Our customers film indoors and close to people with small guarded drones, and they fit their own motors and electronics.
We need a frame kit for a 2.5-inch ducted camera quadcopter, a "cinewhoop".

1. Volume is 5,000 kits a year. Works cost should stay under €20 a kit, with tools spread over three years.
2. The bare frame fits a case pocket of 180 x 180 x 65 mm and weighs at most 100 g.
3. Propellers are 63.5 mm. A 30 N bump on the guard must not bring it against a blade.
4. There are four motors of 9 g, 18.5 mm across, each held by four M2 screws on a 9 mm circle. Each gives 2.5 N of thrust and turns at 20,000 rpm or more in flight.
5. The flight board has M2 holes on a 25.5 mm square and measures up to 34 mm square with R2 corners.
6. The video transmitter has M2 holes on a 20 or 25.5 mm square and measures up to 30.5 x 32.5 x 14.5 mm. It needs cooling, and its card and port must be reachable on the built craft.
7. The flight camera weighs 10 g, is 19 to 20 mm wide and has M2 side screws. It tilts by hand from 0 to 40 degrees. Rotor vibration must not show in the picture.
8. Battery and action camera weigh 120 g together and see 3.8 g. The 15 mm strap is drawn to 50 N. The battery lead ends in an XT30 plug. The action camera's mount takes three M2 screws: two 16.2 mm apart, the third 19.8 mm behind their middle.
9. The receiver is 16 x 11 x 3 mm and has a T antenna.
10. USB-C (5 V, 0.5 A) and the flight board's boot mode must be usable without opening the craft.
11. The guard comes off in the field with one hand key, and still fits after damp or dry storage.
12. We are a model-aircraft maker with printers, lathes, laser cutting, routers and mills. Regular suppliers offer castings, stampings, mouldings, rubber, extrusions, composites, formed sheet and circuit boards.

## Design

**What the loads and the 180 mm pocket allow**

Four motors lift 4 × 2.5 = 10 N. Battery and action camera press down with 0.12 × 9.81 × 3.8 = 4.5 N. The hard loads come from hands and walls: 50 N in the strap and 30 N on the guard.

I put the rotor axes on a 115 mm diagonal, 81.3 mm apart. A ring is about 78.6 mm across its lip, so neighbouring rings just clear each other and the width is 160 mm. Using the full 180 mm would move the axes to about 101 mm apart and lengthen every arm by 14 mm, which costs mass and stiffness for room that the boards don't need.

**Motors hang, so the camera looks over the rings**

The first choice is whether the motors stand on a low plate or hang from a high one. On a low plate the rings rise around the camera, and they reach about 13 mm further forward than its side screws. The camera and everything above it would have to climb by about a ring's height, in a pocket that is 65 mm deep.

With hanging motors, the plate's underside is at 33 mm and the front rings' free lips are at 18.5 mm. The camera's pivot at 40 mm lies 21.5 mm above those lips. The space between the ducts becomes a bay for the electronics, and the frame is 56 mm high.

**Boards only fit the bay at 45 degrees**

The duct walls come to 57.5 − 36.2 = 21.3 mm from the centre along the diagonals. A 34 mm board with R2 corners reaches 23.2 mm at its corners, so set square to the craft it would hit them. Turned 45 degrees, its sides lie at 17 mm and its corners point to nose, tail and flanks.

The flank bosses are in the way there. They get 12 mm long inserts and are cut back beside the board, which leaves about 0.4 mm between its corner and the insert.

**One moulded guard**

Four separate rings would need their own screws and would pass each bump into a motor arm. I join ducts, bay, bumpers and feet in one piece of PA6-GF30. Printing it would fill a machine's bed with few frames at a time. Over 15,000 frames in three years, an injection mould serves the cost aim better.

The free arcs are 7 mm high with a 1.4 mm wall and a bell mouth. The bore is 68 mm at its lower edge, so the tip gap is 34 − 31.75 = 2.25 mm. I estimate that a 30 N bump leaves 0.8 mm of it and stresses the ring's weld line to 40 MPa of about 65. Both are still to be tested.

The mould asks for 0.75 degrees of draft on the walls and 3 degrees where its halves shut on each other at windows and steps.

**A laminate plate that ties it together**

The plate is 2.5 mm phenolic laminate, routed from sheet. Carbon laminate is about eight times as stiff, but it costs far more and wears cutters. The €20 aim spoke for phenolic, which also insulates beside the boards.

Each arm is 5 mm wide and 34 mm long from its root to the motor axis. Alone, it would see 2.5 × 34 / (5 × 2.5² / 6) ≈ 16 MPa. Struts from the motor pads to nose and tail share that load. The laminate bears about 100 MPa in bending, so strength is no problem; stiffness is, as the check says.

Six M2 screws join plate and guard. Nylon swells with damp, so the 2.4 mm flank holes locate the plate and the nose and tail holes are 2.6 mm. Their 0.3 mm of play over 66.6 mm allows 0.45% of growth or shrinkage.

**The camera floats, not the deck**

Floating the whole deck would put the battery on the dampers. At 3.2 N/mm for four of them, 4.5 N would sink it 1.4 mm, more than their 1 mm stroke. So only a light PA6 hood with the camera floats, on four hollow silicone dampers.

I estimate 0.8 N/mm upright for each. With 12.7 g of camera, hood and posts, the frequency is √(3,200 / 0.0127) / 2π = 80 Hz. Against 330 Hz from the rotors, about 1 / ((330/80)² − 1) = 6% of the shake gets through. Sideways it is nearer 50 Hz.

The camera's side screws lie in slanted slots, and friction holds the tilt.

**Strap and battery**

Two milled 7075 brackets take the strap. It pulls each wall up with 50 N and, from its run under the pack, inward with up to 50 N at a height of 6.1 mm. A bracket then levers on its inner edge and pulls 50 × (6.55 + 6.1) / 2.4 = 264 N on two screws, or 132 N each. Press nuts under the plate hold them, because threads in laminate would strip. A moulded rubber pad keeps the battery from sliding.

On a 1.5 mm pad, a pack wider than about 30 mm would ride on the bracket screws, whose heads stand 2.5 mm above the plate. The drawn strap could then press them into a cell and start a fire. The brackets are 9.5 mm high, so the pad carries the pack on two blocks 11 mm high, clear of screws and brackets at any width. The strap presses with 2 × 50 = 100 N. I estimate that this squeezes the front block by 0.7 mm, which leaves 11 − 9.5 − 0.7 = 0.8 mm. A 17 mm channel between the blocks lets the strap through under the pack. The battery sits 9.5 mm higher for it, and the pad weighs 10 g.

**Heat and the tail**

The transmitter sits on a finned aluminium plate that closes the bay from below. A 2.5 mm gap between this plate and the guard lets the bay's air out. A window in the front left duct wall reaches its card and port.

The flight board's own USB port faces a duct wall. A small board therefore brings USB-C and a side switch to the tail. A moulded rack carries this board and the receiver, and a tongue in it presses the switch. A loose button would be one more piece to lose. The tail cover shuts the rack in and holds a silicone holder for the T antenna.

**Wires**

Motor leads enter the bay through notches 9.5 mm wide and 2 mm deep in the duct walls. The battery wires come up through a 10.6 x 4 mm slot and are tied to a standoff below the plate. An XT30 plug doesn't pass the slot, so the wires are threaded before they are soldered. Antenna leads rise through the tail cover's hump.

**Bought parts, assembly and service**

Inserts, press nuts, M2 screws, grommets and the switch are bought in.

1. The guard gets its inserts, then the fins from below and the loaded rack from above.
2. Posts and dampers go into the hood.
3. The plate gets its press nuts, the flight board's screws, brackets and hood.
4. The plate is lowered on the guard and held by four screws.
5. The tail cover, with the antenna holder in it, takes the last two; the pad is stuck on.

The action camera's mount stands on the plate and must be screwed on from below while the plate is off.

**Check against the brief**

Points 4 and 7 are missed: each asks for a change that the model below doesn't have yet. Both hold up its release, because people are near when it flies.

1. Cost: not costed; tools and pieces have to be priced before release. The moulded guard serves it; the plate of point 4 will work against it.
2. Size: met as drawn, at 160 x 163 x 56 mm. Mass: not shown yet, as an estimated 95 g is close to the limit; a first kit must be weighed. The changes of points 4 and 7 and the sockets of point 10 may together add at most 5 g.
3. Bump: to be tested; estimated 0.8 mm left.
4. Motors: missed. They fit, and the arms carry the thrust. **Arm stiffness is the main weakness:** I estimate that the arms ring at 130 to 160 Hz, which may upset the flight control. I expect that a frame for serious flying will need carbon, at a higher cost, so the arm plate must change to it, with insulation on its underside above the boards and a lining in the battery wires' slot, because carbon conducts. Its thickness has to be worked out, as at 2.5 mm the arms would ring at about √8 × 130 = 370 Hz or more, which the rotors can reach; flight tests then decide.
5. Flight board: met, with about 0.4 mm at the flank inserts.
6. Transmitter: access met, and the seat too if the unit's corners are rounded by 1 mm or more; cooling to be tested.
7. Camera: missed, because it can come loose. The tilt range is met at the slots' lower end, for a camera up to 20 mm square with R2 corners that reaches at most 8 mm behind its side screws. Clearance to the guard is estimated at only 0.3 mm, and a touch would bypass the dampers. The camera's sway has to be worked out, and the guard's recess enlarged if it needs more. Vibration is to be tested. A hard crash can pull the dampers out of the plate, so a slack cord must tie the hood to the plate, too short for the camera to reach a rotor. Its length and its anchor points have to be worked out: beside the rear dampers the plate lies over the front rotors, and between them the mount's foot needs the room.
8. Battery and mount: met, if the mount's foot is at most 3 mm high under the hood. Strap: each M2 bracket screw sees 132 / 2.07 = 64 MPa, of about 210 at yield; the plate's bending under the brackets is to be worked out along with its new thickness. The pad's blocks hold a pack of any width clear of screws and brackets, by an estimated 0.8 mm under the drawn strap.
9. Receiver and antenna: met, with a pocket 16.4 mm wide and 13.1 mm high, and silicone eyes that taper from 5.2 to 4 mm round the antenna's arms.
10. USB and boot: both are reached from outside; the small board's sockets aren't drawn and must be added, and its lines and the tongue's feel are to be tested.
11. Service: six screws and one hexagon key free the guard. It still fits for up to 0.45% of swelling, but that the moulding keeps within this isn't shown. It must be measured dry and damp, and the nose and tail holes widened if it moves more. The leads to the units in the guard must be unplugged too.

design.py (build123d, millimetres) builds the pieces and their assembly, and ends with product, the parts list, where each made piece names the folder of its shop programs. Its other words: bodies: what moves as one, the first standing still; joins: how the copies of a body hold; joints: a tree, each at 0 in the pose drawn; holds_by: the pair that keeps a setting, or hand, or load; followers: pushed along until they touch; order: each copy with the way it comes from, and how far; show: about six seconds of the product at work; bends: pressed aside as the other moves; limbs: a latch, tab or flap that bends as part of its piece; carries: the load of its use; yearly: how many are made in a year; spec: the ratings, loads, sizes and flows of such a product; tools: tool points with their payload. Part 1 of 2:

FILE: design.py
"""The nose points to -y."""

import math
from functools import cache

from build123d import *


# Layout
WHEELBASE = 115
MOTOR = WHEELBASE / 2 * math.cos(math.radians(45))  # x and y of each rotor axis
DUCT_Z, LIP_Z, DECK_Z = 11.5, 18.5, 33  # the ducts' lower edge, their lip, the plate's underside
PLATE_T = 2.5
TOP_Z = DECK_Z + PLATE_T
DRAFT = 0.75
LEAN = math.tan(math.radians(DRAFT))
SHUT = 3  # the lean of windows' edges and of steps, along which the mould's halves shut on each other
SHUT_LEAN = math.tan(math.radians(SHUT))
WALL = 1.6
BASE = (Align.CENTER, Align.CENTER, Align.MIN)
M2, M2_CLEAR, HEAD_SEAT, KEY_AF = 2, 2.2, 4, 1.5
FLANK_SCREW, NOSE_SCREW, TAIL_SCREW = (25.2, 0), (14, -66.6), (8.5, 59.4)
TIE_POST, STANDOFF_L = (0, 46.9), 5  # the screw behind the pad holds a standoff, to which the battery lead is tied
STACK = 25.5  # flight board and video transmitter pattern, M2, turned 45 degrees
STACK_R = STACK * math.cos(math.radians(45))
VIDEO_PATTERN = 20  # the smaller transmitter pattern, M2

# Guard body
BORE_R, DUCT_WALL = 34, 1.4  # for 63.5 mm propellers; in glass-filled nylon a 30 N bump leaves 0.8 of the 2.25 tip gap
MOUTH, RIM = 5.7, 3.8  # how far the bell mouth and its rim flare
BAY_R = 36.2  # the back of the duct walls, inside the bay
FLOOR_Z = DUCT_Z + 1.3
REACH = 100  # past the body on every side
ROOT_R, BAY_CORNER_R, FORK_R = WALL / 2, 1.2, 0.6  # inside corners: the roots of rings, feet and floor; the bay's upright corners; the forks under the bridges
# The rounded inside corners of the left side: x, y, z
RING_ROOTS = [(15.5, 65.6, 17), (15.5, 66, 28), (13.7, -63.6, 13.4), (16.7, -66.9, 22)]
FLANK_ROOTS = [(28.5, 7.2, 22), (28.5, -7.2, 22)]
BRIDGE_FORKS = [(65.9, 13.5, 16), (65.9, -13.5, 16)]
BAY_CORNERS = [(11.1, 69.2, 23), (14, 65, 23), (11, 61.1, 23), (8.2, 56.4, 23), (26.6, 7.5, 23), (26.6, 2.4, 23), (26.6, -2.4, 23), (26.6, -7.5, 23), (13.2, -64, 23), (16.5, -67.3, 30), (7.3, -66.6, 18)]
# Rows round a duct: angle from its outer side toward its end of the craft, height of the lip, share of the flare
NOSE_RISE = [(72, 18.5, 1), (78, 18.5, 1), (84, 18.5, 1), (90, 18.6, 1), (96, 19.2, 0.98), (102, 21.3, 0.9), (108, 24.2, 0.76), (114, 27, 0.56), (120, 29.4, 0.34), (126, 31.5, 0.15), (132, 33.3, 0.04), (138, 34.5, 0)]
TAIL_RISE = [(90, 18.5, 1), (96, 18.5, 1), (102, 18.5, 1), (108, 18.7, 0.97), (114, 19.3, 0.84), (120, 20.3, 0.6), (126, 21.6, 0.3), (132, 23.1, 0.07), (138, 24.6, 0)]
FLANK_RISE = [(238, 36, 0), (244, 35.9, 0.01), (250, 35.3, 0.05), (256, 33.5, 0.15), (262, 30.4, 0.3), (268, 26.9, 0.49), (274, 23.3, 0.7), (280, 20.2, 0.88), (286, 18.8, 0.97), (292, 18.5, 1), (298, 18.5, 1), (304, 18.5, 1), (310, 18.5, 1)]
# The top of the body, seen from the front: x, z, corner radius
NOSE_RAMP = [(0, DECK_Z, 0), (17.8, DECK_Z, 1.5), (36, LIP_Z, 12)]
FLANK_RAMP = [(0, DECK_Z, 0), (20, DECK_Z, 0), (20.1, TOP_Z, 0), (30.1, TOP_Z, 9), (48.3, LIP_Z, 9)]
TAIL_RAMP = [(0, DECK_Z, 0), (15.4, DECK_Z, 0), (15.9, 24.4, 0), (22.3, LIP_Z, 22)]
BAY_X, BAY_OPENING = 26.8, 22
BRIDGE = [(DUCT_Z - 1, 66.2, 70.4, 23), (LIP_Z + 0.5, 68.3, 73.3, 20)]  # z, x of the waist, x and y of the ends
BRIDGE_BACK = [(50, 18.5), (66.9, 18.5), (64.7, 6)]  # the hollow under the bridge
BRIDGE_WINDOW = [(46.8, 1.3, 1), (53, 2.2, 12), (58.5, 4.5, 14), (64.3, 8.7, 0.9)]
FLANK_VENT = [(32.1, 3.1, 0.5), (38.1, 1.3, 0.7)]
CHIN_Z, CHIN_MOUTH = 29, 19.3  # its top, and half the width that is open above it
CHIN = [(DUCT_Z, -65.5, 15, -61.9), (CHIN_Z, -76.7, 20, -68.5)]  # z, y of the middle, x and y of the ends
CHIN_GROOVE = [(DUCT_Z - 1, 4.3, -60.2, 7.3, -67), (25.6, 5.4, -73, 8.6, -77.5)]  # z, x and y of its floor, x and y of its mouth
CHIN_DIP = [(5.4, CHIN_Z + 0.1), (6.2, 27), (9, 27), (11.8, CHIN_Z + 0.1)]
ACTION_X, ACTION_Y = 8.1, -51.5
NUT_NOTCH = (5.2, 2.7)
FORK_DIP = [(-61, DECK_Z + 0.1), (-60, 32.3), (ACTION_Y, 32.3), (ACTION_Y, DECK_Z + 0.1)]  # the front ducts' top edge beside the camera: y, z
CAMERA_RECESS = (10.4, -58.1, 26.5)  # half width, back, floor: in the bay side of the front ducts, for the camera's lower corners
TAIL_Y, TAIL_X = 71, 12
TAIL_PLAN = [(17.5, 55), (17.5, 63.3), (TAIL_X, TAIL_Y)]
TAIL_ROOM = [(15.3, 55), (15.3, 63.5), (11.2, TAIL_Y - 1.7)]
RACK_X, RACK_LEAD = 9.1, 0.8  # half the tail's opening at its sill, and the lead-in for the rack
BOSS_D, SLIM_BOSS_D, CORE_PIN = 5.8, 5.2, 2.4  # the slim bosses stand half in a wall
INSERT_D, INSERT_L = 2.9, 4  # M2 heat-set insert: its pilot and the moulded hole, its length
KNURL_D, KNURL_ROOT = 3.2, 2.8  # the knurl's crests melt into the hole's wall, which fills its roots
PILLAR_L, FLANK_FLAT = 12, (24.4, 25)  # the flank inserts are long, so that their bosses can be cut back to this x above this z, for the flight board's corners
SINK_Z = 9  # the bosses that carry the cooling fins
FLANK_FOOT, FOOT_D = 40.9, 5.4
FOOT_CORE = 2.8
FOOT_GUSSET = [(42.5, 0.3), (43.6, 0.3), (50.3, 6.5), (50.5, 24), (42.5, 24)]
SPINE_FOOT = [(0, 37.8, 5.6, 5), (DUCT_Z + 0.5, 35.8, 11, 6.2)]  # z, y, length, width
SKIRT_Z, SKIRT_SPAN, SKIRT_FLAT = 7.7, 52, 33  # degrees round the duct, about its diagonal
SKIRT_SLITS, SLIT_W, SLIT_Z = (0, -9), 1.8, 13.2
AIR_GAP, AIR_GAP_W = 13.5, 6.4  # lets the bay's cooling air out
PORT_WINDOW = (14, 21, 2, 6.5)  # width, top, corners, depth: reaches the transmitter's card and USB-C port from the front left duct
WIRE_NOTCH = (9.5, 2)  # for the motor's three leads

# Arm plate
ARM_W, PAD_D, EDGE_BREAK = 5, 13.3, 0.3
MOTOR_PCD = 9  # 14xx motor, four M2
SHAFT_RELIEF = (4.2, 1)  # for the motor shaft's clip
LOBE_X, LOBE_R = 27.7, 29
WINDOW_R = BORE_R + 0.3
PLATE_TAIL_Y, FORK_X = 62.3, 10.8
PLATE_PLAN = [(0, PLATE_TAIL_Y), (10.8, PLATE_TAIL_Y), (11.6, 59.2), (38.5, 43.2), (MOTOR, MOTOR), (14, 14), (14, -14), (MOTOR, -MOTOR), (42.6, -42.6), (19.9, -65.3), (18.9, -75.3), (16.3, -77.8), (FORK_X, -77.8), (FORK_X, -54.7), (0, -54.7)]
ARM_EDGE = ARM_W / 2 / math.cos(math.radians(45))  # where an arm's edge crosses the spine
REAR_WINDOW = [(0, ARM_EDGE), (34.3, 34.3 + ARM_EDGE), (34.3, 40.8), (0, 61.2)]
FRONT_WINDOW = [(0, -ARM_EDGE), (34.1, -34.1 - ARM_EDGE), (34.1, -44.1), (19.3, -58.9), (19.3, -54.3), (16.8, -52), (13.2, -51.5), (0, -41.8)]
PLATE_FILLETS = [(10.8, 62.3, 1.5), (11.6, 59.2, 3), (35.6, 45, 3), (38, 34.5, 3), (18.2, 14.6, 4.5), (26.2, 9.3, 2), (26.2, -9.3, 2), (18.2, -14.6, 4.5), (38, -34.5, 3), (38.2, -47, 3), (19.9, -65.3, 4), (18.9, -75.3, 1.5), (16.3, -77.8, 1.5), (FORK_X, -77.8, 2), (FORK_X, -54.7, 2.5),
                 (34.3, 37.8, 1.2), (34.3, 40.8, 1.2), (9.6, 55.5, 3.3), (14.7, 18.2, 5), (14.7, -18.2, 3.3), (34.1, -37.6, 2), (34.1, -44.1, 2), (19.3, -58.9, 1.05), (19.3, -54.3, 1.5), (16.8, -52, 1.5), (13.2, -51.5, 3), (7, -46.9, 4)]  # x, y, radius
LEAD_SLOT = (52, 10.6, 4, 1.5)  # y, length, width, corners: the XT30 lead's two wires are threaded down it before they are soldered, and turn forward under the tie post at R9
LEAD_BREAK = 0.5  # the chamfer on its lower edge
CABLE_NOTCH = (9, 5.2)  # lets the antenna leads up into the tail cover
ACTION_HOLES = [(0, -31.7), (-ACTION_X, ACTION_Y), (ACTION_X, ACTION_Y)]  # action camera mount, M2: screwed on from below while the plate is off, with a foot up to 3 high under the hood
SUNK = 0.9  # the depth of the plate screws' counterbores
FLANK_HOLE, END_HOLE = (2.4, 3.9), (2.6, 4.2)  # hole, counterbore: the flanks locate the plate; at nose and tail the guard may swell and shrink by 0.45%
PRESS_NUT, PRESS_HOLE = (3.3, 2, 4.5, 0.5), 3.2  # M2, under the brackets: knurled shank, its length, flange, its height; and its hole
CSK_D = 3.8  # the head of an M2 countersunk screw

# Strap bracket
BRACKET_X, BRACKET_IN, BRACKET_L, BRACKET_H = 21.7, 14.4, 24, 9.5
BRACKET_WALL, BRACKET_BASE, BRACKET_SLOPE, BRACKET_R = 1.5, 1.2, 30, 1.6
BRACKET_SCREW = (16.8, 7.3)
STRAP_WINDOW = (16, 3.8, 4.2)  # length, height, middle above the plate: for a 15 mm strap
BRACKET_NOTCH = [(BRACKET_IN, 4.8), (BRACKET_X - BRACKET_WALL, 2.4)]
BRACKET_RIDGE, STRAP_R = 19.7, 1.05  # where the gussets' slope meets the top; the window's corners

# Battery pad
PAD_T, PAD_HOLE = 11, 4.2  # stands 1.5 above the brackets, so that a pack of any width lies clear of them and their screws
PAD_CHANNEL = (17, 1.5)  # width, floor: lets the strap through under the pack
PAD_PLAN = [(13.7, -STACK_R, 6.5), (13.7, 20.5, 11), (7.6, 27.8, 5)]

# Camera hood and its suspension
DAMPER_X, DAMPER_YS = 14.8, (-56, -72.3)
HOOD_Z, LUG_T, HOOD_WALL = 40, 3, 1.1
HOOD_X = 11.5
ROOF_R, SHOULDER_R = 26, (2, 8.4)  # the crown's camber; the shoulders at the back and at the front end of the spine
RIB_X, RIB_YS = 10.1, (-61.8, -68.4)  # the side screws clamp a micro camera of 20 against the ribs, one of 19 through its own shims
# The camera's M2 side screws lie in a slot. At PIVOT, a camera up to 20 square (corners R2; R1 at 19) that reaches 8 behind its middle holes tilts from 0 to 40 degrees.
SLOT_TOP, PIVOT, EAR_R = (-64.3, 41.4), (-66.5, 40), 2.4  # the slot's lower end lies behind the front lug
HOOD_SPINE = [(10.6, -50.7, 45), (HOOD_X, -50.9, 52), (HOOD_X, -51.8, 52), (HOOD_X, -55.5, 52), (HOOD_X, -62, 53.6), (HOOD_X, -80, 58.5)]  # Bezier poles from the back: half width, y, crown
HOOD_ARCH = [(7.2, HOOD_Z - 1), (6.8, 42.4, 1)]  # lets the camera's cable out at the back
HOOD_FRONT = [(-76.1, HOOD_Z, 0), (-76, 43.4, 2), (-70.8, 49.4, 8), (-69.9, 54.2, 1), (-65, 58, 0)]
LUG_X, LUG_R, LUG_BLEND = 18.3, 2.4, 0.8
FRONT_LUG = [(10.6, -68.5), (LUG_X, -68.7), (LUG_X, -75.7), (10.6, -76.2)]
REAR_LUG = [(10.3, -51.1), (13.6, -51), (LUG_X, -53.3), (LUG_X, -59.9), (10.6, -61)]
PANEL = [(5.2, -53.6, 1), (6.7, -63.2, 2)]  # the raised panel on the crown
PANEL_H, LUG_SEAT = 0.45, (4.6, 1)
# The dampers are hollow, of 30 Shore A, and nothing rigid passes through them: 0.8 N/mm each upright and 0.35 sideways.
# With a 10 g camera the hood rings at 80 and 50 Hz, far below the rotors' 330 Hz and more.
DAMPER_D, DAMPER_WAIST, DAMPER_FOOT = 6, 4, 5.6
DAMPER_FOLD = (3.4, 4.4)  # the waist's lower and upper end, above the plate's underside
DAMPER_HOLE, DAMPER_FLANGE, DAMPER_WALL, DAMPER_LIP = 4.4, 1.2, 0.5, 0.8
COLLAR_D, COLLAR_H = 4.5, 0.5  # the lip goes on up into the lug, which keeps it from stretching over the button
# The post is a hexagon nut sunk in the lug, with a sleeve above that takes the screw's force and a button below for the damper's lip.
POST_D, POST_AF, POST_HEX, POST_BORE, POST_CHAMFER, POST_PLAY = 3, 4.5, 0.8, 1.6, 0.1, 0.1
POST_BUTTON = (4.2, 0.9, 0.6)  # diameter, height, lead-in
PRELOAD = 0.2  # by which each button squeezes its damper's lip
TRAP_DEPTH, POST_L, BUTTON_Z = COLLAR_H + POST_HEX, LUG_T - LUG_SEAT[1], PRELOAD - DAMPER_LIP  # from the lug's underside
POST_END = BUTTON_Z - POST_BUTTON[1]
FLOAT = (-1, 0.4)  # the hood's stroke: down until the buttons land on the dampers' waists, and up as they pull on the lips

# Tail cover and antenna holder
COVER_Z, COVER_SEAT = 38.4, 1.2
COVER_PLAN = [(9.3, 54.8), (13.8, 62.2), (15.5, 66.2), (TAIL_X + 0.1, TAIL_Y), (10.6, 73.2), (10.5, 78)]
COVER_SIDE = [(55.2, DECK_Z), (57.3, COVER_Z), (61.7, COVER_Z), (66, 36.5), (TAIL_Y - 0.1, 36.2), (TAIL_Y, DECK_Z)]
COVER_ROOM = [(11.2, 63.6), (13.4, 66.2), (11.2, 69.6)]
COVER_SEAM = [(13.2, 62.5), (14.6, 61.6), (14.9, 62.5)]  # the groove down each side
HUMP_SIDE = [(58.4, 36), (58.4, COVER_Z), (62.2, 42.4), (63.2, 42.4), (66, 39.6), (66.1, 36)]
HUMP_FRONT = [(5.8, 36), (5.8, COVER_Z), (3.8, COVER_Z, 1), (3.5, 43)]
HUMP_BACK = [(4.4, 63.1), (4.4, 67)]  # its wider rear part, in plan
HUMP_ROOM = [(DECK_Z - 1, 3.3, 59.6, 65.4), (37.6, 3.1, 59.8, 65), (40.4, 2.4, 62.6, 64)]
AERIAL_SLOT = (66, 4.4, 3.4)  # y, length, width: the video antenna's stem and the receiver's lead
EYE_X, EYE_W, EYE, EYE_R, EYE_BORES = 8, 4.7, (79, 38.7), 4.3, (4, 5.2)  # for a receiver's T antenna
EYE_EDGE = 0.3
HORN_END = [(73.1, 39.2), (76.8, 34.3)]
HORN_UNDER = [HORN_END[1], (73.4, 31.2), (TAIL_Y + 0.1, 31.2), (TAIL_Y + 0.1, DECK_Z)]
HORN_SIDE = [(61.7, DECK_Z), (61.7, COVER_Z - 0.1), (64, 39.2), (67.6, 39.8), HORN_END[0], *HORN_UNDER]
HORN_FRONT = [(5.4, 31), (16, 31), (16, 36), (11.4, 37.3), (8.9, 39.9), (6.3, 39.9), (5.6, 38.7)]
HORN_FLUTE = ((11.1, 67.7, 39.3), 1.5, 3.6)  # middle, radius and length of the flute in each horn's outer facet
TANG_W, TANG_Z, YOKE = 2.2, 37.2, (68, 69.5, 34.9)

# Receiver rack and tail board
BOARD_Z, BOARD_T = 26, 1
BOARD_SCREW, BOARD_BOSS, BOARD_PILOT = (10.4, 65.2), (4.2, 6.4), (1.6, 5.6)  # diameter and height of the boss on each cheek, and of its hole for a 2 mm tapping screw
RACK_FACE, RACK_T, RACK_PLAY = TAIL_Y - 0.2, 1.2, 0.1
RACK_Z = FLOOR_Z + RACK_PLAY
RECEIVER_W = 16.4  # pocket for a receiver of 16 x 11 x 3, gripped by four ribs
RECEIVER_STOP = ((-6.6, 2.2), 0.5)  # x and height of two ribs that keep it off the boot tab
RIB_LEAD = 1  # the taper that leads the receiver in between the ribs
CHEEK_X, CHEEK_Y, CHEEK_NECK, CHEEK_LEAD = 10.3, 62.7, 0.7, 1.2  # the cheeks stand between the tail's wall and its bosses
CHEEK_RELIEF = 1  # their soles rise outward, clear of the floor's fillet
BOARD_STEM = [(5.1, 56, 1), (5.1, 62.7, 3.3), (11.2, 62.7, 1), (12.8, 64.4, 1), (12.8, 66, 1)]  # ends 2 behind the battery lead's slot
BOARD_END = RACK_FACE - RACK_T - RACK_PLAY
BOARD_HEAD = [(10.6, 68.8, 1), (9, 68.8, 0.6), (8.5, BOARD_END - 0.3, 0.6), (4.2, BOARD_END - 0.3, 0.6), (3.5, BOARD_END, 0.6), (-8.3, BOARD_END, 0.6), (-9, 68.8, 0.6), (-10.6, 68.8, 1)]  # set back behind the boot tab
USB_X, USB_MOUTH = -2.2, (9.6, 3.9, 0.6)  # USB-C receptacle
BOOT_X, BOOT_TAB, BOOT_T, BOOT_GAP = 5.6, (2.8, 14), 0.8, 0.9
BOOT_ROOT = BOARD_Z + BOARD_T + 2.3 - BOOT_TAB[1]
SWITCH_BODY, KEY_TIP, KEY_H, KEY_TRAVEL = (3, 2.5, 1.2), 1.95, 0.6, 0.2  # Omron B3U-3000P, pressed from the side
BOOT_PIP = (2.2, 2, 24)  # diameter, height, z: a fingertip reaches it under a USB plug
KEY_GAP = 0.3  # more than the tolerances of rack and board, which are screwed together, so the key is never held in
SWITCH = (BOOT_X, RACK_FACE - BOOT_T - KEY_GAP - KEY_TIP)
TAB_SWING = round(math.degrees((KEY_GAP + KEY_TRAVEL) / (BOARD_Z + BOARD_T + (SWITCH_BODY[2] + KEY_H) / 2 - BOOT_ROOT)), 1)
BIND_HOLE = (-4, 16, 2)  # x, z, diameter: reaches the receiver's button

# Cooling fins
SINK_W, SINK_T, SINK_R = 40.8, 1.6, 2.7
VIDEO_BED = (31.2, 0.6)  # width, depth: seats a transmitter of 30.5 x 32.5 x 14.5 clear of the stack screws
FIN_T, FIN_H, FIN_PITCH, FIN_R, FINS = 1.2, 2.8, 3.6, 0.4, 10

# Seat for a flight board up to 34 square with corners of R2 or more; its top lies 3.5 under the brackets' press nuts
GROMMET = (5, 3.2, 5, 1.6, 1)  # outside, neck, height, groove, lower flange
NUT_AF, NUT_H, LOCK_NUT_H = 4, 1.6, 2.2


def both(*places):
    """Places on the left side, each followed by its twin on the right."""
    return [(side * x, y) for x, y in places for side in (1, -1)]


def cross(r):
    return [(r, 0), (0, r), (-r, 0), (0, -r)]


def level(z):
    return Plane.XY.offset(z)


def whole(half):
    """The corners of an outline that is symmetric about x = 0."""
    return [*half, *((-p[0], *p[1:]) for p in reversed(half))]


def outline(corners, plane=Plane.XY):
    """A face through corners (u, v) or (u, v, radius)."""
    if sum(a[0] * b[1] - b[0] * a[1] for a, b in zip(corners, [*corners[1:], corners[0]])) < 0:
        corners = corners[::-1]
    with BuildSketch() as sketch:
        with BuildLine():
            Polyline(*(c[:2] for c in corners), close=True)
        make_face()
        for u, v, radius in (c for c in corners if len(c) > 2 and c[2]):
            fillet(sketch.vertices().sort_by_distance((u, v, 0))[0], radius)
    return plane * sketch.face()


def radial(angle):
    """The upright plane through the z axis at that angle: u outward, v up."""
    return Plane.XZ.rotated((0, 0, angle))


def tapered(corners, z0, z1):
    """A symmetric upright block with the given half plan at z1, drafted to be narrower at z0."""
    less = (z1 - z0) * LEAN
    low = [(x - less, y - math.copysign(less, y)) for x, y in corners]
    return [outline(whole(low), level(z0)), outline(whole(corners), level(z1))]


def pin(d, z0, z1):
    """A core pin, boss or post from diameter d at z0, narrowing by the draft toward z1."""
    low, high = (d / 2, d / 2 - abs(z1 - z0) * LEAN)[:: 1 if z1 > z0 else -1]
    with BuildPart() as part:
        with Locations((0, 0, (z0 + z1) / 2)):
            Cone(low, high, abs(z1 - z0))
    return part.part


def edges_at(part, places):
    """The edge nearest to each place on the left side, and to its twin on the right."""
    edges = part.edges()
    return [edges.sort_by_distance((side * x, y, z))[0] for x, y, z in places for side in (1, -1)]


# Guard body


def duct_section(angle, lip, flare, outside):
    """The outer part of half a duct's air, or of half the duct as a solid disc, on the radial plane at that angle."""
    foot, sky, hub = DUCT_Z - 1, TOP_Z + 6, BORE_R - 10
    if outside:
        r, curve = BORE_R + DUCT_WALL, [(0, foot), (0, lip - 3.9), (0.22 * RIM, lip - 2.3), (RIM, lip - 1.7)]
    else:
        r, curve = BORE_R, [(0, foot), (0, lip - 3.3), (0.25 * MOUTH, lip - 0.9), (MOUTH, lip + 0.35)]
    points = [(r + out * flare + (z - DUCT_Z) * LEAN, z) for out, z in [*curve, (curve[-1][0], sky)]]
    with BuildSketch() as sketch:
        with BuildLine():
            Bezier(*points[:4])
            Polyline(points[3], points[4], (hub, sky), (hub, foot), points[0])
        make_face()
    return radial(angle) * sketch.face()


def duct(rise, outside):
    """One duct about its own axis: the free arc, the climb to nose or tail, the tall wall and the flank's descent."""
    r = BORE_R + DUCT_WALL * outside
    tall = [(BORE_R - 10, DUCT_Z - 1), (r - LEAN, DUCT_Z - 1), (r + (TOP_Z + 6 - DUCT_Z) * LEAN, TOP_Z + 6), (BORE_R - 10, TOP_Z + 6)]
    with BuildPart() as part:
        revolve(duct_section(*FLANK_RISE[-1], outside), Axis.Z, 360 + rise[0][0] - FLANK_RISE[-1][0])
        loft([duct_section(*row, outside) for row in rise])
        revolve(outline(tall, radial(rise[-1][0])), Axis.Z, FLANK_RISE[0][0] - rise[-1][0])
        loft([duct_section(*row, outside) for row in FLANK_RISE])
        with Locations((0, 0, DECK_Z)):
            Cylinder(BORE_R - 5, 2 * DECK_Z)
        split(bisect_by=level(DUCT_Z))
        split(bisect_by=level(TOP_Z + 4), keep=Keep.BOTTOM)
    return part.part


@cache
def ducts(outside):
    rear = duct(TAIL_RISE, outside).moved(Pos(MOTOR, MOTOR))
    front = duct(NOSE_RISE, outside).moved(Pos(MOTOR, MOTOR)).mirror(Plane.XZ)
    return [rear, front, rear.mirror(Plane.YZ), front.mirror(Plane.YZ)]


def four(shape):
    """A feature of the rear left duct, drawn about its axis, at all four ducts."""
    rear = shape.moved(Pos(MOTOR, MOTOR))
    return [rear, rear.mirror(Plane.XZ), rear.mirror(Plane.YZ), rear.mirror(Plane.XZ).mirror(Plane.YZ)]


def chin_section(z, y, x_end, y_end, inset=0.0):
    with BuildSketch() as sketch:
        with BuildLine():
            ThreePointArc((-x_end, y_end + inset), (0, y + inset), (x_end, y_end + inset))
            Polyline((x_end, y_end + inset), (x_end, -50), (-x_end, -50), (-x_end, y_end + inset))
        make_face()
    return level(z) * sketch.face()


def chin_groove(grow=0.0):
    """The scoop under the chin's lip, or grown by a wall, the bulge that it makes in the bay."""
    low, high = CHIN_GROOVE
    share = 0.8 * grow / (high[0] - low[0])
    rows = [low, [b + (b - a) * share for a, b in zip(low, high)]]
    with BuildPart() as part:
        loft([outline(whole([(x0 + grow, y0 + 1.25 * grow, 2), (x1 + grow, y1)]), level(z)) for z, x0, y0, x1, y1 in rows], ruled=True)
    return part.part


def bridge_section(z, waist, x_end, y_end):
    with BuildSketch() as sketch:
        with BuildLine():
            ThreePointArc((x_end, -y_end), (waist, 0), (x_end, y_end))
            Polyline((x_end, y_end), (74, 33), (55, 33), (55, -33), (74, -33), (x_end, -y_end))
        make_face()
    return level(z) * sketch.face()


def flank():
    """What joins the two ducts of one side: the bumper bridge, the sloping roof and the foot under it."""
    (crest, _, _), (knee, _, _) = FLANK_RAMP[-2:]
    roof = [(BAY_X, TOP_Z + 2), (BAY_X, DECK_Z), (crest + 0.2, DECK_Z, 2), (knee - 0.7, LIP_Z - WALL, 9), (57, LIP_Z - WALL), (57, TOP_Z + 2)]
    with BuildPart() as part:
        loft([bridge_section(*row) for row in BRIDGE], ruled=True)
        split(bisect_by=level(DUCT_Z))
        back = [*BRIDGE_BACK, *((x, -y) for x, y in reversed(BRIDGE_BACK))]
        extrude(outline(back, level(DUCT_Z - 1)), LIP_Z - WALL - DUCT_Z + 1, taper=2 * DRAFT, mode=Mode.SUBTRACT)
        extrude(outline(roof, Plane.XZ), 16, both=True)
        revolve(outline([(0, 0), (FOOT_D / 2, 0, 0.8), (FOOT_D / 2 + 29 * LEAN, 29), (0, 29)], Plane.XZ.shift_origin((FLANK_FOOT, 0, 0))), Axis((FLANK_FOOT, 0, 0), (0, 0, 1)))
        add(foot_gusset())
    return part.part


def roof_cove():
    """Rounds the corner between the bay's side wall and the flank's roof."""
    x, z = BAY_X + WALL + 0.2, DECK_Z + 0.05
    with BuildPart() as part:
        extrude(outline([(x, z, ROOT_R), (x + 1, z), (x + 1, z + 1), (BAY_X, z + 1), (BAY_X, z - 1), (x, z - 1)], Plane.XZ), 8, both=True)
    return part.part


def foot_gusset():
    with BuildPart() as part:
        extrude(outline(FOOT_GUSSET, Plane.XZ), 2, both=True)
        extrude(outline(whole([(0.8, 0), (0.8 + 25 * LEAN, 25)]), Plane.YZ), 60, mode=Mode.INTERSECT)
    return part.part


def spine_foot(inset):
    """The foot under the rear of the spine, or the hollow in it."""
    with BuildPart() as part:
        for z, y, length, width in SPINE_FOOT:
            with BuildSketch(level(z + inset)), Locations((0, y)):
                SlotOverall(length - 2 * inset, width - 2 * inset, rotation=90)
        loft(ruled=True)
        if not inset:
            fillet(part.edges().group_by(Axis.Z)[0], 0.7)
    return part.part


def skirt():
    """The duct wall carried down beside the cooling fins, with sloping ends and a gap for air."""
    section = [(BORE_R + 0.5, SKIRT_Z), (BAY_R - 0.5, SKIRT_Z), (BAY_R - 0.3, DUCT_Z), (BORE_R + 0.3, DUCT_Z)]
    foot, head = (BORE_R * math.sin(math.radians(a / 2)) for a in (SKIRT_FLAT, SKIRT_SPAN))
    with BuildPart() as part:
        revolve(outline(section, radial(180)), Axis.Z, 90)
        extrude(outline(whole([(foot, SKIRT_Z), (head, DUCT_Z)]), radial(135)), 40, both=True, mode=Mode.INTERSECT)
        extrude(outline(whole([(AIR_GAP_W / 2 + 0.1, SKIRT_Z - 1), (AIR_GAP_W / 2, DUCT_Z + 1)]), radial(135 + AIR_GAP)), 40, both=True, mode=Mode.SUBTRACT)
    return part.part


@cache
def guard_blank():
    """The body before its top is shaped and its ducts and bay are opened."""
    with BuildPart() as part:
        add(ducts(outside=True))
        loft([outline(whole([(BAY_X + WALL + (z - DUCT_Z) * LEAN, y) for y in (-58, 58)]), level(z)) for z in (DUCT_Z, TOP_Z + 1)], ruled=True)
        loft(tapered(TAIL_PLAN, DUCT_Z, DECK_Z + 1), ruled=True)
        loft([chin_section(*row) for row in CHIN], ruled=True)
        fillet(edges_at(part, RING_ROOTS), ROOT_R)
        extrude(outline(whole([(CHIN_MOUTH - 0.1, y) for y in (-50, NOSE_SCREW[1] - SLIM_BOSS_D)]), level(CHIN_Z)), DECK_Z - CHIN_Z + 1)
        add([side := flank(), side.mirror(Plane.YZ)])
        fillet(edges_at(part, FLANK_ROOTS), ROOT_R)
        add([cove := roof_cove(), cove.mirror(Plane.YZ)])
        fillet(edges_at(part, BRIDGE_FORKS), FORK_R)
        add([foot := spine_foot(0), foot.mirror(Plane.XZ)])
        fillet(edges_at(part, [(SPINE_FOOT[1][3] / 2, way * SPINE_FOOT[1][1], DUCT_Z) for way in (1, -1)]), ROOT_R)
        add(four(skirt()))
        with Locations(cross(FLANK_SCREW[0])):
            add(pin(BOSS_D, DUCT_Z, SINK_Z))
    return part.part


@cache
def guard_skyline():
    """All that lies under the body's top: three ramps side by side, and the recess for the plate's flanks."""
    with BuildPart() as part:
        for ramp, y0, y1 in ((NOSE_RAMP, -REACH, -MOTOR), (FLANK_RAMP, -MOTOR, MOTOR), (TAIL_RAMP, MOTOR, REACH)):
            extrude(outline(whole([*ramp[1:], (REACH, LIP_Z), (REACH, -15)]), Plane.XZ.offset(-y1)), y1 - y0)
        with BuildSketch(level(DECK_Z)):
            with Locations((LOBE_X - LOBE_R, 0)):
                Circle(LOBE_R + 0.2)
            split(bisect_by=Plane.YZ)
            mirror(about=Plane.YZ)
        extrude(amount=5, mode=Mode.SUBTRACT)
    return part.part


@cache
def guard_bay():
    """The room between the ducts, from chin to tail, open at the top."""
    sky = TOP_Z + 4
    (z0, *low), (z1, *high) = CHIN
    share = (FLOOR_Z - z0) / (z1 - z0)
    walls = four(pin(2 * (BAY_R + LEAN), DUCT_Z - 1, sky + 1))
    with BuildPart() as opening:
        with Locations(level(DUCT_Z)):
            Box(2 * BAY_OPENING, 2 * BAY_OPENING, 3, align=BASE)
        add(walls, mode=Mode.SUBTRACT)
    with BuildPart() as part:
        loft([chin_section(FLOOR_Z, *(a + (b - a) * share for a, b in zip(low, high)), 2), chin_section(*CHIN[1], 2)], ruled=True)
        add(chin_groove(WALL), mode=Mode.SUBTRACT)
        loft([outline(whole([(CHIN_MOUTH + (z - CHIN_Z) * SHUT_LEAN, y) for y in (-REACH, -50)]), level(z)) for z in (CHIN_Z, sky)], ruled=True)
        loft([outline(whole([(x, -57), (x, 57)]), level(z)) for x, z in ((BAY_X - 0.4, FLOOR_Z), (BAY_X, sky))], ruled=True)
        loft(tapered(TAIL_ROOM, FLOOR_Z, DECK_Z + 1), ruled=True)
        add(walls, mode=Mode.SUBTRACT)
        for places, d, z in ((both(TAIL_SCREW), BOSS_D, DECK_Z), (both(FLANK_SCREW, NOSE_SCREW), SLIM_BOSS_D, DECK_Z), (cross(FLANK_SCREW[0])[1::2], BOSS_D, SINK_Z + INSERT_L + 2.4)):
            with Locations(places):
                add(pin(d + 2 * (z - DUCT_Z) * LEAN, DUCT_Z - 0.5, z + (z == DECK_Z)), mode=Mode.SUBTRACT)
        fillet(edges_at(part, BAY_CORNERS), BAY_CORNER_R)
        fillet(part.edges().group_by(Axis.Z)[0], ROOT_R)
        add(opening.part)
    return part.part


@cache
def guard_hollows_above():
    """What the body's upper side opens: bay, windows, notches, insert holes and the hollows of two feet."""
    sky = TOP_Z + 4
    (width, depth), (nut_w, nut_h), (flat_x, flat_z), (camera_x, camera_y, camera_z) = WIRE_NOTCH, NUT_NOTCH, FLANK_FLAT, CAMERA_RECESS
    with BuildPart() as part:
        for half, z in ((BRIDGE_WINDOW, LIP_Z - 3.5), (FLANK_VENT, 24.5)):
            extrude(outline([*half, *((x, -y, r) for x, y, r in reversed(half))], level(z)), sky - z, taper=-SHUT)
        extrude(outline(CHIN_DIP, Plane.XZ.offset(72)), REACH - 72)
        extrude(outline(FORK_DIP, Plane.YZ.offset(4)), 10)
        extrude(outline(whole([(nut_w / 2, DECK_Z - nut_h), (nut_w / 2 + 0.1, DECK_Z + 1)]), Plane((4, ACTION_Y, 0), (0, 1, 0), (1, 0, 0))), 10)
        extrude(outline([(flat_x - 3, flat_z), (flat_x, flat_z), (flat_x + (sky - flat_z) * LEAN, sky), (flat_x - 3, sky)], Plane.XZ), 3, both=True)
        mirror(about=Plane.YZ)
        for angle in range(45, 360, 90):
            extrude(outline(whole([(width / 2, DECK_Z - depth), (width / 2 + 0.1, DECK_Z + 1)]), radial(angle).offset(19)), 6)
        extrude(outline(whole([(camera_x, camera_y, 0.8), (camera_x, camera_y - 5)]), level(camera_z)), sky - camera_z, taper=-DRAFT)
        mouth = RACK_X + (DECK_Z - RACK_LEAD - FLOOR_Z) * SHUT_LEAN
        extrude(outline(whole([(RACK_X, FLOOR_Z), (mouth, DECK_Z - RACK_LEAD), (mouth + RACK_LEAD, DECK_Z + 0.2), (mouth + RACK_LEAD, sky)]), Plane.XZ.offset(-REACH)), REACH - TAIL_Y + 3)
        add([foot := spine_foot(1.4), foot.mirror(Plane.XZ)])
        for places, length in ((both(NOSE_SCREW, TAIL_SCREW), INSERT_L), (both(FLANK_SCREW), PILLAR_L)):
            with Locations(places), Locations((0, 0, DECK_Z - length - 1)):
                Cylinder(INSERT_D / 2, length + 2, align=BASE)
        for places, z in ((both(FLANK_SCREW), SINK_Z + INSERT_L + 2.4), (both(TAIL_SCREW), FLOOR_Z), (both(NOSE_SCREW), 23.5)):
            with Locations(places):
                add(pin(CORE_PIN + 0.2, DECK_Z - INSERT_L, z))
    return [guard_bay(), *part.solids()]


def port_window():
    """The window in the front left duct wall: open below, and narrowing upward on all four sides."""
    width, top, radius, depth = PORT_WINDOW
    height = top - SKIRT_Z + 1
    with BuildPart() as part:
        with BuildSketch(level(top - height).rotated((0, 0, -45))), Locations((WHEELBASE / 2 - BORE_R - 0.5, 0)):
            Rectangle(depth, width + 2 * height * SHUT_LEAN)
        extrude(amount=height, taper=SHUT)
        fillet(part.edges().group_by(Axis.Z)[-1].sort_by(SortBy.LENGTH)[:2], radius)
    return part.part


@cache
def guard_hollows_below():
    """What its underside opens: the chin's groove, the skirts' slits, the port window, insert holes and the hollows of the other two feet."""
    with BuildPart() as slits:
        for angle in SKIRT_SLITS:
            extrude(outline(whole([(SLIT_W / 2 + 0.1, SKIRT_Z - 1), (SLIT_W / 2, SLIT_Z, 0.8)]), radial(315 + angle).offset(BORE_R - 1)), 4)
    with BuildPart() as part:
        add(chin_groove())
        add(four(slits.part))
        add(port_window())
        with Locations(cross(FLANK_SCREW[0])), Locations((0, 0, SINK_Z - 1)):
            Cylinder(INSERT_D / 2, INSERT_L + 2, align=BASE)
        with Locations(both((FLANK_FOOT, 0))):
            add(pin(FOOT_CORE + 0.3, -1, 22.5))
    return part.solids()


@cache
def make_guard():
    with BuildPart() as guard:
        add(guard_blank())
        add(guard_hollows_below(), mode=Mode.SUBTRACT)
        add(guard_skyline(), mode=Mode.INTERSECT)
        add(ducts(outside=False), mode=Mode.SUBTRACT)
        for hollow in guard_hollows_above():
            add(hollow, mode=Mode.SUBTRACT)
    return guard.part


# Arm plate, brackets and pad

MOTORS = both((MOTOR, MOTOR), (MOTOR, -MOTOR))
DAMPERS = both(*((DAMPER_X, y) for y in DAMPER_YS))
BRACKET_SCREWS = both(BRACKET_SCREW, (BRACKET_SCREW[0], -BRACKET_SCREW[1]))
MOTOR_HOLES = [(x + u, y + v) for x, y in MOTORS for u, v in cross(MOTOR_PCD / 2)]
PLAIN_HOLES, SUNK_HOLES = MOTOR_HOLES + ACTION_HOLES, [*cross(STACK_R), TIE_POST]


@cache
def plate_outline():
    """The plate seen from above, with its windows and without its holes."""
    with BuildSketch() as windows:
        for corners, y in ((REAR_WINDOW, MOTOR), (FRONT_WINDOW, -MOTOR)):
            with BuildSketch():
                add(outline(corners))
                with Locations((MOTOR, y)):
                    Circle(WINDOW_R, mode=Mode.INTERSECT)
    with BuildSketch() as plate:
        add(outline(PLATE_PLAN))
        for angle in (45, -45):
            Rectangle(WHEELBASE / 2, ARM_W, rotation=angle, align=(Align.MIN, Align.CENTER))
        with BuildSketch():
            with Locations((LOBE_X - LOBE_R, 0)):
                Circle(LOBE_R)
            Rectangle(2 * LOBE_R, 32, mode=Mode.INTERSECT)
            with Locations(MOTORS[::2]):
                Circle(WINDOW_R + 0.1, mode=Mode.SUBTRACT)
        with Locations(MOTORS[::2]):
            Circle(PAD_D / 2)
        split(bisect_by=Plane.YZ)
        add(windows.sketch, mode=Mode.SUBTRACT)
        for x, y, radius in PLATE_FILLETS:
            fillet(plate.vertices().sort_by_distance((x, y, 0))[0], radius)
        mirror(about=Plane.YZ)
        with Locations((0, LEAD_SLOT[0])):
            RectangleRounded(*LEAD_SLOT[1:], mode=Mode.SUBTRACT)
        with Locations((0, PLATE_TAIL_Y)):
            RectangleRounded(CABLE_NOTCH[0], 2 * CABLE_NOTCH[1], 1.5, mode=Mode.SUBTRACT)
        fillet([plate.vertices().sort_by_distance((x, y, 0))[0] for x, y in both((CABLE_NOTCH[0] / 2, PLATE_TAIL_Y))], 1)
    return plate.face()


def make_plate():
    with BuildPart() as plate:
        extrude(plate_outline(), PLATE_T, dir=(0, 0, 1))
        chamfer(plate.edges().group_by(Axis.Z)[-1], EDGE_BREAK)
        chamfer(plate.faces().sort_by(Axis.Z)[0].inner_wires().sort_by(SortBy.LENGTH)[0].edges(), LEAD_BREAK)
        with Locations(level(PLATE_T)):
            with Locations(PLAIN_HOLES):
                Hole(M2_CLEAR / 2)
            with Locations(BRACKET_SCREWS):
                Hole(PRESS_HOLE / 2)
            with Locations(both(TAIL_SCREW)):
                Hole(END_HOLE[0] / 2)
            for place, (hole, seat) in ((FLANK_SCREW, FLANK_HOLE), (NOSE_SCREW, END_HOLE)):
                with Locations(both(place)):
                    CounterBoreHole(hole / 2, seat / 2, SUNK)
            with Locations(SUNK_HOLES):
                CounterSinkHole(M2_CLEAR / 2, CSK_D / 2, counter_sink_angle=90)
            with Locations(DAMPERS):
                Hole(DAMPER_HOLE / 2)
        with Locations(MOTORS):
            Cylinder(SHAFT_RELIEF[0] / 2, SHAFT_RELIEF[1], align=BASE, mode=Mode.SUBTRACT)
    return plate.part


def bracket_plan():
    """The bracket's foot, notched round the flight board's screw."""
    (x0, y0), (x1, y1), half = *BRACKET_NOTCH, BRACKET_L / 2
    side = [(BRACKET_X, half, 1), (BRACKET_IN, half, 0.5), (x0, y0, 1), (x1, y1, 1.6)]
    return outline([*side, *((x, -y, r) for x, y, r in reversed(side))])


def bracket_pocket():
    """The room between the bracket's wall and its two gussets."""
    x, y = BRACKET_X - BRACKET_WALL, BRACKET_L / 2 - BRACKET_WALL
    return outline([(BRACKET_IN - 3, y), (x, y, BRACKET_R), (x, -y, BRACKET_R), (BRACKET_IN - 3, -y)], level(BRACKET_BASE))


def make_bracket():
    length, height, middle = STRAP_WINDOW
    run = BRACKET_H * math.tan(math.radians(BRACKET_SLOPE))
    with BuildPart() as bracket:
        extrude(bracket_plan(), BRACKET_H)
        extrude(outline(whole([(BRACKET_L / 2, 0), (BRACKET_L / 2, BRACKET_H, BRACKET_R)]), Plane.YZ), BRACKET_X, mode=Mode.INTERSECT)
        extrude(bracket_pocket(), BRACKET_H, mode=Mode.SUBTRACT)
        extrude(outline([(BRACKET_RIDGE, BRACKET_H), (BRACKET_RIDGE - run, 0), (0, 0), (0, BRACKET_H)], Plane.XZ), BRACKET_L, both=True, mode=Mode.SUBTRACT)
        with BuildSketch(Plane.YZ), Locations((0, middle)):
            RectangleRounded(length, height, STRAP_R)
        extrude(amount=BRACKET_X, mode=Mode.SUBTRACT)
        with Locations(level(BRACKET_BASE)), Locations(BRACKET_SCREWS[::2]):
            Hole(M2_CLEAR / 2)
    return bracket.part


def make_pad():
    with BuildPart() as pad:
        with BuildSketch():
            add(outline(whole(PAD_PLAN)))
            with Locations(cross(STACK_R)[1::2]):
                Circle(PAD_HOLE / 2, mode=Mode.SUBTRACT)
            fillet(vertices().sort_by_distance((0, -STACK_R, 0))[:2], 0.8)
        extrude(amount=PAD_T)
        with Locations(level(PAD_CHANNEL[1])):
            Box(2 * BRACKET_IN, PAD_CHANNEL[0], PAD_T, align=BASE, mode=Mode.SUBTRACT)
    return pad.part


# Camera hood and its suspension


def arch(y, half, crown, roof, shoulder):
    """The hood's section at y: two drafted cheeks, round shoulders and a cambered crown. Its plane leans forward, for draft at the back."""
    foot = HOOD_Z - 4
    eave = crown - roof + math.sqrt(roof**2 - half**2)
    x = half - LEAN * (eave - foot)
    with BuildSketch() as sketch:
        with BuildLine():
            ThreePointArc((x, eave), (0, crown), (-x, eave))
            Polyline((-x, eave), (-half, foot), (half, foot), (x, eave))
        make_face()
        fillet(vertices().group_by(Axis.Y)[-1], shoulder)
    return Plane((0, y + crown * 2 * LEAN, 0), (1, 0, 0), (0, -1, -2 * LEAN)) * sketch.face()


def arches(inset, count=16):
    """Sections along the hood, closer together at its round back, that far inside its skin."""
    spine, sections = Edge.make_bezier(*HOOD_SPINE), []
    for share in ((k / (count - 1)) ** 1.5 for k in range(count)):
        at, way = spine @ share, spine % share
        inward = Vector(0, -way.Z, way.Y).normalized() * inset
        shoulder = SHOULDER_R[0] + (SHOULDER_R[1] - SHOULDER_R[0]) * (at.Y - HOOD_SPINE[0][1]) / (HOOD_SPINE[-1][1] - HOOD_SPINE[0][1])
        sections.append(arch(at.Y + inward.Y, at.X - abs(inset), at.Z + inward.Z, ROOF_R - inset, shoulder - inset))
    return sections


def pivot_slot(width):
    """The slot for the camera's side screws, or the ear round it, seen from the side."""
    with BuildSketch() as sketch:
        SlotCenterPoint((Vector(PIVOT) + Vector(SLOT_TOP)) / 2, PIVOT, width)
    return sketch.face()


@cache
def hood_side():
    """All that lies behind the hood's front edge and above its lower one."""
    with BuildPart() as part:
        with BuildSketch(Plane.YZ):
            add(outline([*HOOD_FRONT, (-40, HOOD_FRONT[-1][1]), (-40, HOOD_Z)]))
            add(pivot_slot(2 * EAR_R))
        extrude(amount=25, both=True)
    return part.part


def lug(plan):
    with BuildPart() as part:
        with BuildSketch(level(HOOD_Z)):
            add(outline(plan))
        extrude(amount=LUG_T)
        draft(part.faces().filter_by(Axis.Z, reverse=True), level(HOOD_Z), 2)
        fillet(part.edges().filter_by_position(Axis.Z, HOOD_Z + 1, HOOD_Z + 2).group_by(Axis.X)[-1], LUG_R)
        fillet(part.edges().group_by(Axis.Z)[-1].filter_by_position(Axis.X, HOOD_X, LUG_X), 0.4)
        top, root, back, front = HOOD_Z + LUG_T, HOOD_X - 0.15, min(plan[0][1] - 0.7, -52.6), plan[-1][1] + 0.8
        blend = [(root - 0.4, top - 1), (root + 1, top - 1), (root + 1, top), (root, top, LUG_BLEND), (root, top + 1), (root - 0.4, top + 1)]
        extrude(outline(blend, Plane.XZ.offset(-back)), back - front)
    return part.part


@cache
def hood_blank():
    """The hood as a solid, with its raised panel and its four lugs."""
    with BuildPart() as panel:
        loft(arches(-PANEL_H))
        extrude(outline(whole(PANEL), level(50)), 8, taper=3, mode=Mode.INTERSECT)
    with BuildPart() as part:
        loft(arches(0))
        add(panel.part)
        add(hood_side(), mode=Mode.INTERSECT)
        for plan in (FRONT_LUG, REAR_LUG):
            add([left := lug(plan), left.mirror(Plane.YZ)])
    return part.part


@cache
def hood_room():
    with BuildPart() as part:
        loft(arches(HOOD_WALL))
        with Locations(both(*((RIB_X + 0.8, y) for y in RIB_YS))), Locations((0, 0, HOOD_Z - 4)):
            Cone(0.75, 0.9, 15, align=BASE, mode=Mode.SUBTRACT)
        extrude(outline(whole(HOOD_ARCH), Plane.XZ.offset(49)), 5)
    return part.part


def hood_screw_holes():
    """Above each lug's floor the seat for a screw head, and through it the hole for a post's sleeve."""
    seat, depth = LUG_SEAT
    with BuildPart() as part:
        with Locations(level(HOOD_Z)), Locations(DAMPERS):
            with Locations((0, 0, TRAP_DEPTH)):
                Cylinder((POST_D + POST_PLAY) / 2, LUG_T - TRAP_DEPTH, align=BASE)
            with Locations((0, 0, LUG_T - depth)):
                Cylinder(seat / 2, 2 * depth, align=BASE)
    return part.part


def hood_nut_traps():
    with BuildPart() as part:
        with BuildSketch(level(HOOD_Z + TRAP_DEPTH)), Locations(DAMPERS):
            RegularPolygon((POST_AF + POST_PLAY) / 2, 6, major_radius=False, rotation=90)
        extrude(amount=-TRAP_DEPTH - 1, taper=-2)
    return part.part


def make_hood():
    with BuildPart() as hood:
        add(hood_blank())
        add(hood_room(), mode=Mode.SUBTRACT)
        add(hood_screw_holes(), mode=Mode.SUBTRACT)
        add(hood_nut_traps(), mode=Mode.SUBTRACT)
        extrude(Plane.YZ * pivot_slot(M2_CLEAR), HOOD_X + 1, both=True, mode=Mode.SUBTRACT)
    return hood.part


def damper_bore():
    """The damper's inside, from its top down: the lip, the hollow ball, and the bore through waist and neck."""
    out, waist, top, fold = DAMPER_D / 2 - DAMPER_WALL, DAMPER_WAIST / 2 - DAMPER_WALL, HOOD_Z - DECK_Z, DAMPER_FOLD[1] + DAMPER_WALL
    return [(POST_D / 2, top + COLLAR_H), (POST_D / 2, top - DAMPER_LIP), (out, top - DAMPER_LIP, 0.2), (out, fold + 0.1, 0.3), (waist, fold - 0.1, 0.6), (waist, -DAMPER_FLANGE)]


def make_damper():
    """A hollow silicone ball on a grommet's neck; z = 0 is the plate's underside."""
    neck, foot, out, waist, top, (low, high) = DAMPER_HOLE / 2, DAMPER_FOOT / 2, DAMPER_D / 2, DAMPER_WAIST / 2, HOOD_Z - DECK_Z, DAMPER_FOLD
    grommet = [(neck - 0.1, -DAMPER_FLANGE), (foot, -DAMPER_FLANGE / 2), (foot, 0), (neck, 0), (neck, PLATE_T), (foot, PLATE_T), (foot, low - 0.2, 0.5)]
    ball = [(waist, low, 0.3), (waist, high - 0.1, 0.25), (out, high + 0.1, 0.8), (out, top, 0.3), (COLLAR_D / 2, top), (COLLAR_D / 2 - 0.1, top + COLLAR_H)]
    with BuildPart() as damper:
        revolve(outline([*grommet, *ball, *damper_bore()], Plane.XZ), Axis.Z)
    return damper.part


def make_post():
    """Holds a damper's lip under the hood; z = 0 is the lug's underside."""
    r, (button, _, lead) = POST_D / 2, POST_BUTTON
    section = [(0, POST_END), (button / 2 - lead, POST_END), (button / 2, POST_END + lead), (button / 2, BUTTON_Z), (r, BUTTON_Z), (r, POST_L), (0, POST_L)]
    with BuildPart() as post:
        revolve(outline(section, Plane.XZ), Axis.Z)
        chamfer(post.edges().sort_by(Axis.Z)[-1], POST_CHAMFER)
        extrude(hexagon(POST_AF, level(COLLAR_H)), POST_HEX)
        Hole(M2 / 2)
    return post.part


# Tail


def horn():
    """The arm of the tail cover that holds one antenna eye."""
    with BuildPart() as part:
        extrude(outline(HORN_SIDE, Plane.YZ), 20)
        extrude(outline(HORN_FRONT, Plane.XZ), -80, mode=Mode.INTERSECT)
        middle, radius, length = HORN_FLUTE
        with BuildSketch(level(middle[2])), Locations(middle[:2]):
            SlotCenterToCenter(length, 2 * radius, rotation=90)
            split(bisect_by=Plane.YZ.offset(middle[0]))
        revolve(axis=Axis(middle, (0, 1, 0)), mode=Mode.SUBTRACT)
    return part.part

def hump():
    """Covers the antenna leads: a wedge blended into the cover's top, with a wider rear part."""
    with BuildPart() as part:
        extrude(outline(whole(HUMP_FRONT), Plane.XZ.offset(-HUMP_SIDE[0][0])), HUMP_SIDE[0][0] - HUMP_BACK[0][1] - 0.3)
        extrude(outline(whole(HUMP_BACK), level(HUMP_SIDE[0][1])), 7, taper=2)
        extrude(outline(HUMP_SIDE, Plane.YZ), 8, both=True, mode=Mode.INTERSECT)
    return part.part


@cache
def cover_room():
    """What the tail cover's underside opens: the step over the plate, its hollow, the channels for the antenna holder, and room for a USB plug."""
    (end_x, end_y), (root_x, root_y) = PLATE_PLAN[1:3]
    step = [(25, 50), (25, root_y + 0.3), (root_x + 0.2, root_y + 0.3), (end_x + 0.2, end_y + 0.2)]
    with BuildPart() as part:
        extrude(outline(whole(step), level(DECK_Z - 1)), PLATE_T + 1)
        extrude(outline(whole(COVER_ROOM), level(DECK_Z - 1)), YOKE[2] - DECK_Z + 1.1, taper=DRAFT)
        loft([outline(whole([(x, y0), (x, y1)]), level(z)) for z, x, y0, y1 in HUMP_ROOM], ruled=True)
        for x in (EYE_X, -EYE_X):
            extrude(outline([(x + u, v) for u, v in whole([(TANG_W / 2 + 0.2, 30), (TANG_W / 2 + 0.05, TANG_Z + 0.1)])], Plane.XZ.offset(-65.5)), -12)
        extrude(outline(whole([(EYE_X, TAIL_Y - 1), (EYE_X, EYE[0])]), level(DECK_Z)), -3)
    return part.part


def cover_holes():
    y, length, width = AERIAL_SLOT
    with BuildPart() as part:
        with Locations(level(TOP_Z)), Locations(both(TAIL_SCREW)):
            Cylinder(M2_CLEAR / 2, 3, align=BASE)
            with Locations((0, 0, COVER_Z - COVER_SEAT - TOP_Z)):
                Cylinder(HEAD_SEAT / 2, 3, align=BASE)
        with BuildSketch(level(YOKE[2])), Locations((0, y)):
            SlotOverall(length, width, rotation=90)
        extrude(amount=9, taper=-DRAFT)
    return part.part


def make_tail_cover():
    with BuildPart() as cover:
        extrude(outline(COVER_SIDE, Plane.YZ), 20, both=True)
        add([left := horn(), left.mirror(Plane.YZ)])
        extrude(outline(whole(COVER_PLAN), level(DECK_Z - 2)), 9, taper=2 * DRAFT, mode=Mode.INTERSECT)
        add(hump())
        for side in (1, -1):
            extrude(outline([(side * x, y) for x, y in COVER_SEAM], level(DECK_Z)), 7, taper=-2 * DRAFT, mode=Mode.SUBTRACT)
        add(cover_room(), mode=Mode.SUBTRACT)
        add(cover_holes(), mode=Mode.SUBTRACT)
    return cover.part


def eye_bore(x):
    """The tapered bore that grips one arm of the antenna."""
    with BuildPart() as part, Locations((x, *EYE)):
        Cone(EYE_BORES[1] / 2, EYE_BORES[0] / 2, EYE_W, rotation=(0, math.copysign(90, x), 0))
    return part.part


def eye_side():
    """An eye seen from the side: a circle drawn out to the end of its horn."""
    ends = [Vector(y + 0.05, z + 0.05) for y, z in HORN_END]
    touch = []
    for end, way in zip(ends, (-1, 1)):
        away = end - Vector(EYE)
        touch.append(Vector(EYE) + (away.normalized() * EYE_R).rotate(Axis.Z, way * math.degrees(math.acos(EYE_R / away.length))))
    with BuildSketch() as sketch:
        with BuildLine():
            Polyline(touch[0], *ends, touch[1])
            ThreePointArc(touch[1], (EYE[0] + EYE_R, EYE[1]), touch[0])
        make_face()
    return sketch.face()


def make_antenna_holder():
    y0, y1, z = YOKE
    with BuildPart() as holder:
        extrude(Plane.YZ.offset(EYE_X) * eye_side(), EYE_W / 2, both=True)
        fillet([edge for edge in holder.edges().filter_by(Axis.X, reverse=True) if edge.center().Y > HORN_END[1][0] or edge.center().Z > EYE[1]], EYE_EDGE)
        extrude(outline([(y0, DECK_Z), (75.2, DECK_Z), (77.2, 35), (75.6, TANG_Z), (y0, TANG_Z)], Plane.YZ.offset(EYE_X)), TANG_W / 2, both=True)
        add(eye_bore(EYE_X), mode=Mode.SUBTRACT)
        mirror(about=Plane.YZ)
        extrude(outline(whole([(COVER_ROOM[-1][0] - 0.5, y0), (COVER_ROOM[-1][0] - 0.5, y1)]), level(DECK_Z)), z - DECK_Z)
    return holder.part


def rack_edge(z):
    """The panel's edge at that height: it follows the drafted opening in the tail."""
    return RACK_X - RACK_PLAY + (z - FLOOR_Z) * SHUT_LEAN, z


def tab_recess():
    """Thins the boot tab from the inside."""
    half, length = BOOT_TAB[0] / 2 + BOOT_GAP / 2, BOOT_TAB[1] + BOOT_GAP / 2
    with BuildPart() as part:
        extrude(outline([(BOOT_X + u, BOOT_ROOT + v, *r) for u, v, *r in whole([(half, 0), (half, length, 1.4)])], Plane.XZ.offset(RACK_T - RACK_FACE)), BOOT_T - RACK_T, taper=2 * SHUT)
    return part.part


def boss_underside():
    """The plane under the board's bosses, which falls toward the panel."""
    return Plane((0, BOARD_SCREW[1], BOARD_Z - BOARD_BOSS[1]), (1, 0, 0), (0, SHUT_LEAN, 1))


def make_rack():
    """The tail's rear panel: a pocket for the receiver between two cheeks that carry the board, the USB mouth and the boot tab."""
    back, pocket, (tab_w, tab_l), (stops, stop_h) = RACK_FACE - RACK_T, RECEIVER_W / 2, BOOT_TAB, RECEIVER_STOP
    (boss_x, boss_y), (boss_d, boss_h), (pip_d, pip_h, pip_z) = BOARD_SCREW, BOARD_BOSS, BOOT_PIP
    inside, shoulder = Plane.XZ.offset(-back), back - CHEEK_NECK
    with BuildPart() as rack:
        extrude(outline(whole([rack_edge(RACK_Z), rack_edge(DECK_Z - RACK_PLAY)]), inside), -RACK_T)
        with BuildPart():
            extrude(outline([(pocket, RACK_Z), rack_edge(RACK_Z), rack_edge(BOARD_Z), (pocket, BOARD_Z)], inside), CHEEK_NECK)
            for y, less in ((shoulder, 0), (CHEEK_Y, (shoulder - CHEEK_Y) * LEAN)):
                with BuildSketch(Plane.XZ.offset(-y)):
                    add(outline([(pocket + less, RACK_Z + less), (CHEEK_X - less, RACK_Z + CHEEK_RELIEF + less), (CHEEK_X - less, BOARD_Z), (pocket + less, BOARD_Z)]))
            loft(ruled=True)
            chamfer(edges().group_by(Axis.Y)[0].sort_by(Axis.Z)[0], CHEEK_LEAD)
            with BuildPart():
                with BuildSketch(level(BOARD_Z)):
                    with Locations(BOARD_SCREW):
                        Circle(boss_d / 2)
                    add(outline([(boss_x + 0.4 * boss_d, boss_y + 0.3 * boss_d), (CHEEK_X, shoulder), (pocket + 1, boss_y)]))
                extrude(amount=-boss_h - 1)
                split(bisect_by=boss_underside())
            with Locations((*BOARD_SCREW, BOARD_Z)):
                Hole(BOARD_PILOT[0] / 2, BOARD_PILOT[1])
            with Locations(inside), Locations((pocket + 0.15, RACK_Z + 2.5), (pocket + 0.15, RACK_Z + 8.5)):
                Cone(0.6, 0.5, 3 + stop_h, align=BASE)
                with Locations((0, 0, 3 + stop_h)):
                    Cone(0.5, 0.05, RIB_LEAD, align=BASE)
            mirror(about=Plane.YZ)
        with BuildSketch(inside), Locations([(x, RACK_Z + 5.5) for x in stops]):
            SlotOverall(9, 0.8, rotation=90)
        extrude(amount=stop_h)
        with BuildSketch(inside):
            with Locations((USB_X, BOARD_Z + BOARD_T + 1.65)):
                RectangleRounded(*USB_MOUTH)
            with Locations(BIND_HOLE[:2]):
                Circle(BIND_HOLE[2] / 2)
            with Locations((BOOT_X, BOOT_ROOT)):
                add(outline(whole([(tab_w / 2 + BOOT_GAP, 0), (tab_w / 2 + BOOT_GAP, tab_l + BOOT_GAP, 1.9)])))
                add(outline(whole([(tab_w / 2, 0), (tab_w / 2, tab_l, 1)])), mode=Mode.SUBTRACT)
        extrude(amount=-RACK_T, mode=Mode.SUBTRACT)
        add(tab_recess(), mode=Mode.SUBTRACT)
        with BuildSketch(Plane.XZ.offset(-RACK_FACE)), Locations((BOOT_X, pip_z)):
            Circle(pip_d / 2)
        extrude(amount=-pip_h, taper=3)
        fillet(rack.edges().sort_by(Axis.Y)[-1], 0.3)
    return rack.part


def board_outline():
    return outline([*BOARD_STEM, *BOARD_HEAD, *whole(BOARD_STEM)[len(BOARD_STEM):]])
